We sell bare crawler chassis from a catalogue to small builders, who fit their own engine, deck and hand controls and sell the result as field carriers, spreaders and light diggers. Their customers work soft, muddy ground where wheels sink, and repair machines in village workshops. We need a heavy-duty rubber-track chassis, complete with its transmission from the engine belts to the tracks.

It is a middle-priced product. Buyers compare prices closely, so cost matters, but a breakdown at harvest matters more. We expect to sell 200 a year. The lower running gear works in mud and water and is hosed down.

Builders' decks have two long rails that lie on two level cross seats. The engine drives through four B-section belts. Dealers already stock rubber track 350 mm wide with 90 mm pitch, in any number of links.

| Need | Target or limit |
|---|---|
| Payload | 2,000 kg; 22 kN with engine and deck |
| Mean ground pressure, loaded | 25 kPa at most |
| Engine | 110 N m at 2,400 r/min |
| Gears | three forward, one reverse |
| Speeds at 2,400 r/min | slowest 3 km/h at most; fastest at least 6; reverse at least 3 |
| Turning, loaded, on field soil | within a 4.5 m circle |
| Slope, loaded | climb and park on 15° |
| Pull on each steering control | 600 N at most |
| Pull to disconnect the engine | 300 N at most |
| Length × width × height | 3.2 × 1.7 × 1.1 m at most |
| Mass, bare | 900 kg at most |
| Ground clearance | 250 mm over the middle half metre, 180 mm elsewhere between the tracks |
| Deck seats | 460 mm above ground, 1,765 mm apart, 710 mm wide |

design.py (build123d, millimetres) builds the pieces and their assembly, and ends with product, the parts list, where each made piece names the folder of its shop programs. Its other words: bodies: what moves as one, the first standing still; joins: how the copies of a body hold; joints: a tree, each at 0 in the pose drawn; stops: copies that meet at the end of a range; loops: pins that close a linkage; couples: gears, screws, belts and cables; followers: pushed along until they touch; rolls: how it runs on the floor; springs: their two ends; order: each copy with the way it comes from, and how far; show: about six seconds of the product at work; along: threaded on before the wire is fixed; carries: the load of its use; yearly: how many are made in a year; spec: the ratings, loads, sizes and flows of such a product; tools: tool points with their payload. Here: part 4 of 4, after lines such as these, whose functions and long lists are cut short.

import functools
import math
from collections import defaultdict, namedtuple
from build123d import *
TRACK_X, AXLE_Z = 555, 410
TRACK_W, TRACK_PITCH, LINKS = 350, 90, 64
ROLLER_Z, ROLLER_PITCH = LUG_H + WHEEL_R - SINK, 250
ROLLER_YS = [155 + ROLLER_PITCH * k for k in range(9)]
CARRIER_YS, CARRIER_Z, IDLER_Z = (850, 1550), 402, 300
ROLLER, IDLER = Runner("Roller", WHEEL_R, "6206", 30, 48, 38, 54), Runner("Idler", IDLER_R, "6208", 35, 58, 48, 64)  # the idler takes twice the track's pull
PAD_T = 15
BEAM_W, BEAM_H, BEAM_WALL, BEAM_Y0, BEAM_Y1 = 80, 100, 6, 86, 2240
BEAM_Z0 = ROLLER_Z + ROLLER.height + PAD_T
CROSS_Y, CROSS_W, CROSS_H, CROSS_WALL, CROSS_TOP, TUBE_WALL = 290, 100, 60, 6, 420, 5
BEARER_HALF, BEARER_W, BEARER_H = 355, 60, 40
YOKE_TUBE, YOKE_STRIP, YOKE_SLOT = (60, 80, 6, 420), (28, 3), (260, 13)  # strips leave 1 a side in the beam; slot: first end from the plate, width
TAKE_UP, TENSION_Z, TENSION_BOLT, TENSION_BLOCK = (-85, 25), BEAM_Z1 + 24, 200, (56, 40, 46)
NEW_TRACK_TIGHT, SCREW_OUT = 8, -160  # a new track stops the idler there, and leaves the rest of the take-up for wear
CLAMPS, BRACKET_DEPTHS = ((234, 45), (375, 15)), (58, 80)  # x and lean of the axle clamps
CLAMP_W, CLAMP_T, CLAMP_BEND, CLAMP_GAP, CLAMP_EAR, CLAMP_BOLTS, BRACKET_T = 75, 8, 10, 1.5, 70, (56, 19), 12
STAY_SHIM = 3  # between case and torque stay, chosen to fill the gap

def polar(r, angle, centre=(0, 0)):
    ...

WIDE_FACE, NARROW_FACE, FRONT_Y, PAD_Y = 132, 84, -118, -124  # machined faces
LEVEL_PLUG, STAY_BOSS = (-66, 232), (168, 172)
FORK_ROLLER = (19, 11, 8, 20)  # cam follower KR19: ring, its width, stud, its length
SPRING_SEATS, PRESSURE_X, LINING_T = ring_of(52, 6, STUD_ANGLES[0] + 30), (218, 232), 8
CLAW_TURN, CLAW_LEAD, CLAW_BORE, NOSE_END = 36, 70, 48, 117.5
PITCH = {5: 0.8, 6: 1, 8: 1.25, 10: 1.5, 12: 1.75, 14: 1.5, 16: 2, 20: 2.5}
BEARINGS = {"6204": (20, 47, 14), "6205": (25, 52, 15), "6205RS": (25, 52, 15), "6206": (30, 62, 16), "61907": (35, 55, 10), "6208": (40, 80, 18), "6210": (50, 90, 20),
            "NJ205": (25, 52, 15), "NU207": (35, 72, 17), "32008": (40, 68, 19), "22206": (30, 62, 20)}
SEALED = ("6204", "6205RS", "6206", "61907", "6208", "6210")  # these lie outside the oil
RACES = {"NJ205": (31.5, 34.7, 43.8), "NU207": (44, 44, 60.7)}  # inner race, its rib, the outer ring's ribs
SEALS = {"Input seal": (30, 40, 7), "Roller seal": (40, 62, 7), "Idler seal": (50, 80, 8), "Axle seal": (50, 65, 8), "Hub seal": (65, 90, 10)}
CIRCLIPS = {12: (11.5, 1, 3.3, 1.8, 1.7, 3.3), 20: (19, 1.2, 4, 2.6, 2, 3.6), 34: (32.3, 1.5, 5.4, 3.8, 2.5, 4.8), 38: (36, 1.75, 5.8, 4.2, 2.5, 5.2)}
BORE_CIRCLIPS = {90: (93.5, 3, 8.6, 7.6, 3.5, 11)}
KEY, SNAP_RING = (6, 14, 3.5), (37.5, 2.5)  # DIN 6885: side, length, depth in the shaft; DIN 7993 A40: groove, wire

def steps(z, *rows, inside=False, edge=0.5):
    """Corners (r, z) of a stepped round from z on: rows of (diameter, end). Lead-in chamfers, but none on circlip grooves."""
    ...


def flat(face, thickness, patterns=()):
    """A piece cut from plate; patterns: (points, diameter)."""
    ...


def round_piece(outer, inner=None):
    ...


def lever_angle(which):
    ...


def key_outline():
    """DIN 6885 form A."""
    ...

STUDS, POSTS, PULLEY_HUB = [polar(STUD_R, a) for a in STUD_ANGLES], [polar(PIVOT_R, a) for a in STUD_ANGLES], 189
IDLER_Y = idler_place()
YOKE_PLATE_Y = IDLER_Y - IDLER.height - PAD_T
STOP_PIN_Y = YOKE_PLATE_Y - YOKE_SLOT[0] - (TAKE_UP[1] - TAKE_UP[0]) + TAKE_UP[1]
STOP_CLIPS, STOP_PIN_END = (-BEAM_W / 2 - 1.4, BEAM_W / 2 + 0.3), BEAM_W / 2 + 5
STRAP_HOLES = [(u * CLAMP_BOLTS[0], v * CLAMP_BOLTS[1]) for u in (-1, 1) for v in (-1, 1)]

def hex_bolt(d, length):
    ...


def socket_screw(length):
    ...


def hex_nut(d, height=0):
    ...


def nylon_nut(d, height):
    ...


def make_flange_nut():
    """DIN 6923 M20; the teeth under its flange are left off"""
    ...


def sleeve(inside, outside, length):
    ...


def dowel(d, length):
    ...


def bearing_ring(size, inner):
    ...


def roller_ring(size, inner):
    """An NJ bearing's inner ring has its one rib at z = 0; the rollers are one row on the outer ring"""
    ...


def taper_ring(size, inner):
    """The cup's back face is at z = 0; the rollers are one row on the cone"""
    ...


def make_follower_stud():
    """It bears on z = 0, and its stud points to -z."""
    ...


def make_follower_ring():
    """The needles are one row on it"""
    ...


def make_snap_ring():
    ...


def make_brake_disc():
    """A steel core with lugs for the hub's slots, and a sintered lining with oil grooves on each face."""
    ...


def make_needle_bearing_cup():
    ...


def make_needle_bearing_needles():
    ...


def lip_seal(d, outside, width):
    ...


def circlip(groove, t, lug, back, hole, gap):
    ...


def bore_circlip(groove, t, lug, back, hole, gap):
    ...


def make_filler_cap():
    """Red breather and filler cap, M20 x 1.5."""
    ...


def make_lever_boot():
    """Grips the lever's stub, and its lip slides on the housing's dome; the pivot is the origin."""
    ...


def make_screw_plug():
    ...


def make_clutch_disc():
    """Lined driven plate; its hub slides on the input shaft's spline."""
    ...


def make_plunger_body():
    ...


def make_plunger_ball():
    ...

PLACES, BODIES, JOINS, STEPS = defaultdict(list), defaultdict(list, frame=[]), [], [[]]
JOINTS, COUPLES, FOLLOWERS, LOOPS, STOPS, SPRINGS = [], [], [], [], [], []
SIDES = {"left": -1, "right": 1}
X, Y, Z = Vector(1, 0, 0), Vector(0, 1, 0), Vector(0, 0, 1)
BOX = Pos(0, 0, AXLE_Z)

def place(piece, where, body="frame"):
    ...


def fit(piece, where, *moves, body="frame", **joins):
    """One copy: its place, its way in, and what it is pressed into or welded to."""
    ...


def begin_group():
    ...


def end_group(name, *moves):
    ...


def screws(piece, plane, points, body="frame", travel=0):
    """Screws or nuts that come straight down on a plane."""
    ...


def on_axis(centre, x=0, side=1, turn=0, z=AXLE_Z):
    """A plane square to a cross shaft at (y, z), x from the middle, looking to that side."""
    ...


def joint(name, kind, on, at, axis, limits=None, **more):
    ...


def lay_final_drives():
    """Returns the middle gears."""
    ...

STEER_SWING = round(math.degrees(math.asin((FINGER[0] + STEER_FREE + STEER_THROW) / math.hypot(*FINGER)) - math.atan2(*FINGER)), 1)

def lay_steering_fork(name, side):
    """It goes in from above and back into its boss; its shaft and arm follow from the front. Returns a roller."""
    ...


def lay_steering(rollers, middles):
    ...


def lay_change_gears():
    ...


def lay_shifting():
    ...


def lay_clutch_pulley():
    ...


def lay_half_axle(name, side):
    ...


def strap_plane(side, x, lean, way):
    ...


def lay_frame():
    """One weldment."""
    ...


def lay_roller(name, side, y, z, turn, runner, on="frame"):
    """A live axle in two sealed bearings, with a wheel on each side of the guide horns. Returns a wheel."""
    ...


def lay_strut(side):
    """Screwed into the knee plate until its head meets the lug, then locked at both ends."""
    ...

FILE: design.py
def lay_running_gear(name, side):
    x, yoke, screw, sprocket = side * TRACK_X, f"{name} yoke", f"{name} tension screw", f"Sprocket-{1 + (side > 0)}"
    wheels = {f"{name} roller {k + 1}": (y, ROLLER_Z, 0, ROLLER) for k, y in enumerate(ROLLER_YS)}
    wheels |= {f"{name} carrier {k + 1}": (y, CARRIER_Z, 180, ROLLER) for k, y in enumerate(CARRIER_YS)}
    wheels[f"{name} idler"] = (IDLER_Y, IDLER_Z, 90, IDLER, yoke)
    begin_group()
    middle = Plane((x, YOKE_PLATE_Y, BEAM_Z0 + BEAM_H / 2), X, -Y)
    tube = fit("Yoke tube", middle, body=yoke)
    for way, across in ((X, YOKE_TUBE[0]), (-X, YOKE_TUBE[0]), (Z, YOKE_TUBE[1]), (-Z, YOKE_TUBE[1])):
        fit("Yoke strip", Plane(middle.origin + way * across / 2, way.cross(Y), way), way * 20, body=yoke, weld=tube)
    plate = fit("Yoke plate", middle.offset(-PAD_T), Y * 40, body=yoke, weld=tube)
    end_group(yoke, Y * (YOKE_TUBE[3] + 20))
    across = on_axis((STOP_PIN_Y, middle.origin.Z), x, z=0)
    stop = fit("Stop pin", across, X * side * 110)
    for z in STOP_CLIPS:
        fit("Circlip 12", across.offset(z + 0.05), X * math.copysign(20, z))
    screws("Nut M20", Plane((x, BEAM_Y1 - 10 - TENSION_BLOCK[1], TENSION_Z), X, -Y), [(0, 0)], travel=40)
    head = Plane((x, YOKE_PLATE_Y - TENSION_BOLT, TENSION_Z), X, -Y)
    bolt = screws(f"Bolt M20x{TENSION_BOLT}", head, [(0, 0)], screw)[0]
    joint(yoke, "slide", "frame", middle.origin, Y, [TAKE_UP[0], NEW_TRACK_TIGHT])
    joint(screw, "screw", "frame", head.origin, Y, [360 * t / PITCH[20] for t in (SCREW_OUT, NEW_TRACK_TIGHT)], pitch=PITCH[20], comes_out=True)
    FOLLOWERS.append({"joint": yoke, "between": [plate, bolt], "toward": -1})
    STOPS.append({"joint": yoke, "at": TAKE_UP[0], "between": [tube, stop]})
    for body, row in wheels.items():
        COUPLES.append({"follows": body, "drive": f"{name} sprocket", "between": [lay_roller(body, side, *row), sprocket], "belt": f"{name.title()} track-1"})


def lay_out():
    lay_frame()
    for name, side in SIDES.items():
        lay_running_gear(name, side)
    for side in SIDES.values():
        lay_strut(side)
    begin_group()
    fit("Gear case", BOX)
    rollers = {name: lay_steering_fork(name, side) for name, side in SIDES.items()}
    lay_steering(rollers, lay_final_drives())
    lay_change_gears()
    lay_shifting()
    lay_clutch_pulley()
    for name, side in SIDES.items():
        lay_half_axle(name, side)
    end_group("gearbox", Vector(0, *polar(400, 90 + (CLAMPS[0][1] + CLAMPS[1][1]) / 2)))
    for side in SIDES.values():
        for x, lean in CLAMPS:
            upper, lower = strap_plane(side, x, lean, 1), strap_plane(side, x, lean, -1)
            fit("Clamp strap", upper, upper.z_dir * 80)
            screws("Bolt M10x35", upper.offset(CLAMP_GAP + CLAMP_T), STRAP_HOLES)
            screws("Lock nut M10", lower.offset(CLAMP_GAP + CLAMP_T), STRAP_HOLES, travel=20)
        fit("Washer M16", on_axis(STAY_BOSS, NARROW_FACE, side), Y * 80)
        screws("Bolt M16x40", on_axis(STAY_BOSS, NARROW_FACE + STAY_SHIM + BRACKET_T, side), [(0, 0)])
    for name, side in SIDES.items():
        STEPS[-1].append({"put": [place(f"{name.title()} track", Pos(side * TRACK_X, 0, 0))], "in_place": "wound"})


lay_out()

# ---- Pieces: material, finish
GREY, BLACK = "#56627a paint", "#1b1f2a paint"
IRON, DUCTILE, GEAR_STEEL, SHAFT_STEEL, WELD_STEEL, PLATE_STEEL = "cast iron", "ductile iron", "case-hardening steel 16MnCr5", "alloy steel 42CrMo4", "structural steel S355", "mild steel S235"
MADE = [
    (IRON, GREY, "Gear case, Top cover, Shift cover, Sump, Bearing cap, Pinion cap, Brake housing, Brake cover, Input housing, Pulley, Pulley cover, Hub cap, Tower, Tower cap, Plinth"),
    (IRON, "cast iron", "Pressure plate"),
    (DUCTILE, BLACK, "Roller housing, Idler housing, Roller wheel, Idler wheel"),
    (SHAFT_STEEL, BLACK, "Sprocket"),  # its casting grade, as for the next two rows
    (SHAFT_STEEL, GREY, "Release claw, Release lever, Tall lever, Short lever"),
    (SHAFT_STEEL, "hardened steel", "Front fork, Rear fork"),
    (GEAR_STEEL, "hardened steel", "Input shaft, Counter shaft, Second slider, Third ring, First slider, Second wheel, Counter pinion, First wheel, Reverse gear, Centre gear, Clutch pinion, Middle gear, Pinion shaft, Final gear, "
                                   "Steering shaft, Reverse pin"),
    (GEAR_STEEL, GREY, "Thrust cup"),
    (SHAFT_STEEL, "bright steel", "Half shaft, Fork shaft, Roller axle, Idler axle, Front rail, Rear rail, Lock rod, Lock pin, Stop pin"),
    ("steel C45", GREY, "Lever post"),
    (WELD_STEEL, "bright steel", "Steering finger, Steering fork, Fork trunnion, Long spacer, Short spacer"),
    (WELD_STEEL, GREY, "Axle flange, Axle tube, Axle hub, Steering arm, Fork plate, Fork boss, Rail keeper"),
    (PLATE_STEEL, GREY, "Clamp strap, Bearer, Bearer cap"),
    (PLATE_STEEL, BLACK, "Beam, Beam cap, Roller strip, Track guide, Cross tube, Cross cap, Cross post, Carrier post, Carrier pad, Portal bar, Portal leg, Portal arm, "
                         "Inner bracket, Outer bracket, Knee plate, Strut lug, Torque stay, Tension block, Yoke tube, Yoke strip, Yoke plate, Sprocket washer"),
    ("phosphor bronze", "bronze", "Thrust washer, Spring seat"),
    ("spring steel", "bright steel", "Brake plate"),
    ("card", "#8a7a55 paper", "Top gasket, Shift gasket, Sump gasket, Cap gasket, Pinion gasket, Axle gasket, Brake gasket, Keeper gasket, Input gasket"),
    ("spring steel", "blackened steel", "Clutch spring, Steering spring"),
]
PIECES = {name: {"folder": name.lower().replace(" ", "_"), "material": material, "finish": finish} for material, finish, names in MADE for name in names.split(", ")}
SHAPES = {name: globals()["make_" + entry["folder"]] for name, entry in PIECES.items()}


def buy(name, bought, shape, *sizes, **more):
    PIECES[name], SHAPES[name] = {"bought": bought, **more}, functools.partial(shape, *sizes)


def male(d, z0, z1, pitch=1.5):
    return [{"male": True, "d": d, "pitch": pitch, "from": [0, 0, z0], "to": [0, 0, z1]}]


# Screws are class 8.8. Those without a lock nut go in with medium thread-locking compound, which has no join of its own here
for piece in list(PLACES):
    kind, _, size = piece.rpartition(" ")
    numbers = [int(n) for n in size.lstrip("M").split("x") if n.isdigit()]
    if kind == "Bolt":
        buy(piece, f"ISO4017 {size}", hex_bolt, *numbers, finish=GREY if numbers[0] <= 10 else "blackened steel")
    elif kind == "Socket screw":
        buy(piece, f"ISO4762 {size}", socket_screw, numbers[1], finish=GREY)
    elif kind == "Nut":
        buy(piece, f"ISO4032 {size}", hex_nut, *numbers, finish=GREY if numbers[0] <= 10 else "blackened steel")
    elif kind == "Thin nut":
        buy(piece, f"ISO4035 {size}", hex_nut, numbers[0], numbers[0] / 2, finish=GREY)
    elif kind == "Dowel":
        buy(piece, "hardened dowel pin {} m6 x {}, steel, ISO 8734".format(*numbers), dowel, *numbers, material="hardened steel, 60 HRC", finish="ground steel")
    elif kind == "Circlip":
        buy(piece, f"shaft circlip DIN 471 {size} x {CIRCLIPS[numbers[0]][1]}", circlip, *CIRCLIPS[numbers[0]], material="spring steel", finish="blackened spring steel", flexible=True)
    elif kind == "Bore circlip":
        buy(piece, f"bore circlip DIN 472 {size} x 3", bore_circlip, *BORE_CIRCLIPS[numbers[0]], material="spring steel", finish="blackened spring steel", flexible=True)
    elif size in ("inner", "outer"):
        number = kind.split()[1]
        form, shape = ("cylindrical roller", roller_ring) if number in RACES else ("taper roller", taper_ring) if number == "32008" else ("spherical roller" if number == "22206" else "ball", bearing_ring)
        bought = f"sealed ball bearing {number.removesuffix('RS')}-2RS, greased for life" if number in SEALED else f"{form} bearing {number}"
        buy(piece, "{}, {} x {} x {}".format(bought, *BEARINGS[number]), shape, number, size == "inner", material="bearing steel 100Cr6", finish="bright steel")
for piece, size in SEALS.items():
    buy(piece, "rotary shaft seal {} x {} x {}, type AS, nbr".format(*size), lip_seal, *size, material="rubber NBR", finish="black rubber")
for side in SIDES:
    buy(f"{side.title()} track", f"rubber track {TRACK_W} x {TRACK_PITCH} x {LINKS}, steel cores and cords", globals()[f"make_{side}_track"], material="rubber NR", finish="#1f2533 rubber", grams=106000)
buy("Washer M8", "ISO7089 M8", sleeve, 8.4, 16, 1.6, finish=GREY)
buy("Washer M16", "ISO7089 M16", sleeve, 17, 30, 3)
buy("Large washer", "large washer ISO7093 M8, 24 x 2", sleeve, 8.4, 24, 2, material="mild steel", finish=GREY)
buy("Shim ring", "shim ring 20 x 28 x 1, steel, DIN 988", sleeve, 20.1, 28, 1, material="steel strip, cold rolled", finish="steel")
buy("Shim ring 25", "shim ring 25 x 35 x 1, steel, DIN 988", sleeve, 25.1, 35, 1, material="steel strip, cold rolled", finish="steel")
buy("Snap ring", "wire snap ring DIN 7993 A40, for a shaft", make_snap_ring, material="spring steel", finish="blackened spring steel", flexible=True)
buy("Sealing ring", "flat sealing ring DIN 7603 14 x 18 x 1.5, copper, for M14", sleeve, 14.2, 18, 1.5, material="copper, annealed", finish="copper")
buy("Lock nut M10", "ISO7040 M10", nylon_nut, 10, 11.4, finish=GREY)
buy("Flange nut", "serrated flange nut M20, class 8, DIN 6923", make_flange_nut, material="steel, class 8", finish="blackened steel", threads=[{"male": False, "d": 20, "pitch": PITCH[20], "from": [0, 0, 0], "to": [0, 0, 20]}])
buy("Stud M8x95", "ROD M8x95", round_piece, steps(-95, (8, 0)), finish=GREY)
buy("O ring", "ORING 16x2", Solid.make_torus, 9, 1)
buy("O ring 20", "ORING 20x2", Solid.make_torus, 11, 1)
buy("Key", "parallel key DIN6885 A {0} x {0} x {1}, steel C45".format(*KEY), flat, key_outline(), KEY[0], material="steel C45", finish="bright steel")
buy("Follower stud", "needle cam follower KR19, 19 x 11, stud M8", make_follower_stud, material="bearing steel 100Cr6", finish="bright steel", threads=male(8, -FORK_ROLLER[3], -10, PITCH[8]))
buy("Follower ring", "needle cam follower KR19, 19 x 11, stud M8", make_follower_ring, material="bearing steel 100Cr6", finish="bright steel")
buy("Brake disc", "wet friction disc 86 x 61 x 2, steel core with six inner lugs, grooved sintered bronze linings", make_brake_disc, material="steel with sintered bronze", finish="bronze")
buy("Needle cup", "drawn cup needle bearing HK2016, 20 x 26 x 16", make_needle_bearing_cup, material="case-hardened sheet steel", finish="bright steel", grams=10.45)
buy("Needle row", "drawn cup needle bearing HK2016, 20 x 26 x 16", make_needle_bearing_needles, material="bearing steel 100Cr6 needles in a steel cage", finish="bright steel", grams=8.55)
buy("Screw plug", "screw plug DIN910 M14x1.5, steel, hexagon head 13", make_screw_plug, material="mild steel S235", finish=GREY, threads=male(14, 0, -12))
buy("Filler cap", "breather and filler cap M20x1.5", make_filler_cap, material="PA6", finish="#e0213f plastic", grams=18, threads=male(20, 0, -9))
buy("Lever boot", "gear lever dust boot for an 11 mm lever, 32 x 20, nbr", make_lever_boot, material="rubber NBR", finish="#3a4356 rubber")
buy("Clutch disc", "clutch driven plate 134 x 88 x 8, sintered linings, hardened hub with 23 splines", make_clutch_disc, material="steel C45", finish="#4a4036 paint", grams=760)
buy("Plunger body", "ball plunger M10 x 19, slot, steel, 20 to 40 N", make_plunger_body, material="mild steel", finish="blackened steel", grams=8.9, threads=male(10, -19, 0))
buy("Plunger ball", "ball plunger M10 x 19, slot, steel, 20 to 40 N", make_plunger_ball, material="hardened steel", finish="hardened steel", grams=0.9)
PIECES["Pressure plate"]["threads"] = [{"male": False, "d": 8, "pitch": PITCH[8], "from": [*p, PRESSURE_X[0]], "to": [*p, PRESSURE_X[1]]} for p in STUDS]


def copies(piece):
    shape = SHAPES[piece]()
    return [shape.moved(where) for where in PLACES[piece]]


if __name__ == "__main__":
    assembly = Compound(children=[
        *copies("Cross tube"),  # Cross tube
        *copies("Bearer"),  # Bearer
        *copies("Portal bar"),  # Portal bar
        *copies("Cross cap"),  # Cross cap
        *copies("Bearer cap"),  # Bearer cap
        *copies("Torque stay"),  # Torque stay
        *copies("Inner bracket"),  # Inner bracket
        *copies("Clamp strap"),  # Clamp strap
        *copies("Outer bracket"),  # Outer bracket
        *copies("Strut lug"),  # Strut lug
        *copies("Knee plate"),  # Knee plate
        *copies("Cross post"),  # Cross post
        *copies("Portal leg"),  # Portal leg
        *copies("Portal arm"),  # Portal arm
        *copies("Beam"),  # Beam
        *copies("Beam cap"),  # Beam cap
        *copies("Roller strip"),  # Roller strip
        *copies("Track guide"),  # Track guide
        *copies("Carrier post"),  # Carrier post
        *copies("Carrier pad"),  # Carrier pad
        *copies("Tension block"),  # Tension block
        *copies("Yoke tube"),  # Yoke tube
        *copies("Yoke strip"),  # Yoke strip
        *copies("Yoke plate"),  # Yoke plate
        *copies("Stop pin"),  # Stop pin
        *copies("Circlip 12"),  # Circlip 12
        *copies("Nut M20"),  # Nut M20
        *copies("Bolt M20x200"),  # Bolt M20x200
        *copies("Roller housing"),  # Roller housing
        *copies("Roller axle"),  # Roller axle
        *copies("Bearing 6206 inner"),  # Bearing 6206 inner
        *copies("Bearing 6206 outer"),  # Bearing 6206 outer
        *copies("Roller seal"),  # Roller seal
        *copies("Roller wheel"),  # Roller wheel
        *copies("Flange nut"),  # Flange nut
        *copies("Bolt M12x25"),  # Bolt M12x25
        *copies("Idler housing"),  # Idler housing
        *copies("Idler axle"),  # Idler axle
        *copies("Bearing 6208 inner"),  # Bearing 6208 inner
        *copies("Bearing 6208 outer"),  # Bearing 6208 outer
        *copies("Idler seal"),  # Idler seal
        *copies("Idler wheel"),  # Idler wheel
        *copies("Gear case"),  # Gear case
        *copies("Steering fork"),  # Steering fork
        *copies("Steering finger"),  # Steering finger
        *copies("Fork trunnion"),  # Fork trunnion
        *copies("Follower stud"),  # Follower stud
        *copies("Follower ring"),  # Follower ring
        *copies("Nut M8"),  # Nut M8
        *copies("Fork shaft"),  # Fork shaft
        *copies("O ring"),  # O ring
        *copies("Fork plate"),  # Fork plate
        *copies("Fork boss"),  # Fork boss
        *copies("Dowel 8x24"),  # Dowel 8x24
        *copies("Bolt M8x20"),  # Bolt M8x20
        *copies("Steering arm"),  # Steering arm
        *copies("Large washer"),  # Large washer
        *copies("Bolt M8x16"),  # Bolt M8x16
        *copies("Bearing NU207 outer"),  # Bearing NU207 outer
        *copies("Bearing 32008 outer"),  # Bearing 32008 outer
        *copies("Middle gear"),  # Middle gear
        *copies("Pinion shaft"),  # Pinion shaft
        *copies("Bearing 32008 inner"),  # Bearing 32008 inner
        *copies("Circlip 38"),  # Circlip 38
        *copies("Pinion gasket"),  # Pinion gasket
        *copies("Pinion cap"),  # Pinion cap
        *copies("Bolt M6x16"),  # Bolt M6x16
        *copies("Final gear"),  # Final gear
        *copies("Thrust washer"),  # Thrust washer
        *copies("Sump gasket"),  # Sump gasket
        *copies("Sump"),  # Sump
        *copies("Socket screw M6x16"),  # Socket screw M6x16
        *copies("Sealing ring"),  # Sealing ring
        *copies("Screw plug"),  # Screw plug
        *copies("Centre gear"),  # Centre gear
        *copies("Steering shaft"),  # Steering shaft
        *copies("Key"),  # Key
        *copies("Snap ring"),  # Snap ring
        *copies("Clutch pinion"),  # Clutch pinion
        *copies("Steering spring"),  # Steering spring
        *copies("Spring seat"),  # Spring seat
        *copies("Shim ring 25"),  # Shim ring 25
        *copies("Bearing NJ205 inner"),  # Bearing NJ205 inner
        *copies("Brake gasket"),  # Brake gasket
        *copies("Brake housing"),  # Brake housing
        *copies("Brake disc"),  # Brake disc
        *copies("Brake plate"),  # Brake plate
        *copies("Brake cover"),  # Brake cover
        *copies("Bearing NJ205 outer"),  # Bearing NJ205 outer
        *copies("Bolt M8x25"),  # Bolt M8x25
        *copies("Second wheel"),  # Second wheel
        *copies("First wheel"),  # First wheel
        *copies("Counter pinion"),  # Counter pinion
        *copies("Counter shaft"),  # Counter shaft
        *copies("Reverse gear"),  # Reverse gear
        *copies("Needle cup"),  # Needle cup
        *copies("Needle row"),  # Needle row
        *copies("Long spacer"),  # Long spacer
        *copies("Short spacer"),  # Short spacer
        *copies("Shim ring"),  # Shim ring
        *copies("Reverse pin"),  # Reverse pin
        *copies("O ring 20"),  # O ring 20
        *copies("Circlip 20"),  # Circlip 20
        *copies("Second slider"),  # Second slider
        *copies("Third ring"),  # Third ring
        *copies("First slider"),  # First slider
        *copies("Input shaft"),  # Input shaft
        *copies("Bearing 6205 inner"),  # Bearing 6205 inner
        *copies("Bearing 6205 outer"),  # Bearing 6205 outer
        *copies("Bearing 22206 inner"),  # Bearing 22206 inner
        *copies("Bearing 22206 outer"),  # Bearing 22206 outer
        *copies("Cap gasket"),  # Cap gasket
        *copies("Bearing cap"),  # Bearing cap
        *copies("Input gasket"),  # Input gasket
        *copies("Input housing"),  # Input housing
        *copies("Input seal"),  # Input seal
        *copies("Front fork"),  # Front fork
        *copies("Front rail"),  # Front rail
        *copies("Plunger body"),  # Plunger body
        *copies("Plunger ball"),  # Plunger ball
        *copies("Lock rod"),  # Lock rod
        *copies("Lock pin"),  # Lock pin
        *copies("Rear fork"),  # Rear fork
        *copies("Rear rail"),  # Rear rail
        *copies("Keeper gasket"),  # Keeper gasket
        *copies("Rail keeper"),  # Rail keeper
        *copies("Top gasket"),  # Top gasket
        *copies("Top cover"),  # Top cover
        *copies("Bolt M8x18"),  # Bolt M8x18
        *copies("Shift gasket"),  # Shift gasket
        *copies("Shift cover"),  # Shift cover
        *copies("Filler cap"),  # Filler cap
        *copies("Plinth"),  # Plinth
        *copies("Short lever"),  # Short lever
        *copies("Lever boot"),  # Lever boot
        *copies("Dowel 6x32"),  # Dowel 6x32
        *copies("Tower"),  # Tower
        *copies("Tower cap"),  # Tower cap
        *copies("Tall lever"),  # Tall lever
        *copies("Socket screw M6x20"),  # Socket screw M6x20
        *copies("Release claw"),  # Release claw
        *copies("Bearing 61907 inner"),  # Bearing 61907 inner
        *copies("Bearing 61907 outer"),  # Bearing 61907 outer
        *copies("Thrust cup"),  # Thrust cup
        *copies("Dowel 8x16"),  # Dowel 8x16
        *copies("Pulley"),  # Pulley
        *copies("Bearing 6205RS inner"),  # Bearing 6205RS inner
        *copies("Bearing 6205RS outer"),  # Bearing 6205RS outer
        *copies("Lever post"),  # Lever post
        *copies("Release lever"),  # Release lever
        *copies("Dowel 5x26"),  # Dowel 5x26
        *copies("Socket screw M6x25"),  # Socket screw M6x25
        *copies("Clutch spring"),  # Clutch spring
        *copies("Pressure plate"),  # Pressure plate
        *copies("Dowel 10x50"),  # Dowel 10x50
        *copies("Stud M8x95"),  # Stud M8x95
        *copies("Thin nut M8"),  # Thin nut M8
        *copies("Washer M8"),  # Washer M8
        *copies("Clutch disc"),  # Clutch disc
        *copies("Pulley cover"),  # Pulley cover
        *copies("Bearing 6204 inner"),  # Bearing 6204 inner
        *copies("Bearing 6204 outer"),  # Bearing 6204 outer
        *copies("Washer M16"),  # Washer M16
        *copies("Thin nut M16"),  # Thin nut M16
        *copies("Hub cap"),  # Hub cap
        *copies("Bolt M5x12"),  # Bolt M5x12
        *copies("Axle gasket"),  # Axle gasket
        *copies("Axle flange"),  # Axle flange
        *copies("Axle tube"),  # Axle tube
        *copies("Axle hub"),  # Axle hub
        *copies("Axle seal"),  # Axle seal
        *copies("Half shaft"),  # Half shaft
        *copies("Bearing NU207 inner"),  # Bearing NU207 inner
        *copies("Circlip 34"),  # Circlip 34
        *copies("Bearing 6210 inner"),  # Bearing 6210 inner
        *copies("Bearing 6210 outer"),  # Bearing 6210 outer
        *copies("Bore circlip 90"),  # Bore circlip 90
        *copies("Hub seal"),  # Hub seal
        *copies("Sprocket"),  # Sprocket
        *copies("Sprocket washer"),  # Sprocket washer
        *copies("Bolt M16x40"),  # Bolt M16x40
        *copies("Bolt M10x25"),  # Bolt M10x25
        *copies("Bolt M10x35"),  # Bolt M10x35
        *copies("Lock nut M10"),  # Lock nut M10
        *copies("Left track"),  # Left track
        *copies("Right track"),  # Right track
    ])

# It is sold bare: the buyer's engine drives the pulley by four B-section belts, so it has no motor, cable or board.
# Its levers and rods are the buyer's too, with the latch that holds both steering brakes on for parking.
# Pulley to sprocket: 42.8, 21.4 and 14.7 forward, 26.2 in reverse; at 2400 r/min that is 2.4, 4.8, 7.0 and 4.0 km/h.
# A fully loaded track slips at 10.8 kN, 1240 N m at its sprocket. The pinion's inner bearing then carries 17 kN of its static 71, each idler bearing 10.4 of 19.
# The main clutch slips at 175 N m; with one track jammed in first gear that is 450 MPa of shear in the hardened half shaft.
# 600 N on a steering arm presses 15 faces with 2.1 kN, and holds that track against 8 kN.
product = {
    "name": "Heavy-duty rubber-track chassis with central gearbox",
    "yearly": 200,
    "pieces": PIECES,
    "bodies": dict(BODIES),
    "joins": JOINS,
    "joints": JOINTS,
    "stops": STOPS,
    "loops": LOOPS,
    "couples": COUPLES,
    "followers": FOLLOWERS,
    "springs": SPRINGS,
    "order": STEPS[0],
    "tools": [{"on": "Bearer-1", "at": [0, CROSS_Y, CROSS_TOP + BEARER_H], "payload_kg": 2000}],
    "carries": [{"on": ["Bearer-1", "Portal bar-1"], "newtons": 22000}],
    "rolls": {"along": [0, -1, 0], "wheels": [["left sprocket", "Sprocket-1"], ["right sprocket", "Sprocket-2"]], "driven_by": "left sprocket"},
    "show": [
        {"move": {"clutch": CLAW_TURN}, "seconds": 0.3},
        {"move": {"pulley": 360, "tall lever": -lever_angle("rear")}, "seconds": 0.5, "steady": True},
        {"move": {"short lever": lever_angle("front")}, "seconds": 0.3},
        {"move": {"short lever": 0}, "seconds": 0.3},
        {"move": {"tall lever": 0}, "seconds": 0.3},
        {"move": {"clutch": 0}, "seconds": 0.3},
        {"move": {"input shaft": 22 * 360}, "seconds": 1.8, "steady": True},
        {"move": {"left steering": STEER_SWING}, "seconds": 0.4},
        {"move": {"left steering": 0, "right steering": STEER_SWING}, "seconds": 0.4},
        {"move": {"right steering": 0}, "seconds": 0.4},
        {"move": {"input shaft": 44 * 360}, "seconds": 1.8, "steady": True},
    ],
    "spec": {
        "grams": 750000,
        "loads": [{"joint": "input shaft", "newton_metres": 110}, *({"joint": f"{name} steering", "newtons": 600} for name in SIDES), {"joint": "clutch", "newtons": 300}],
    },
}
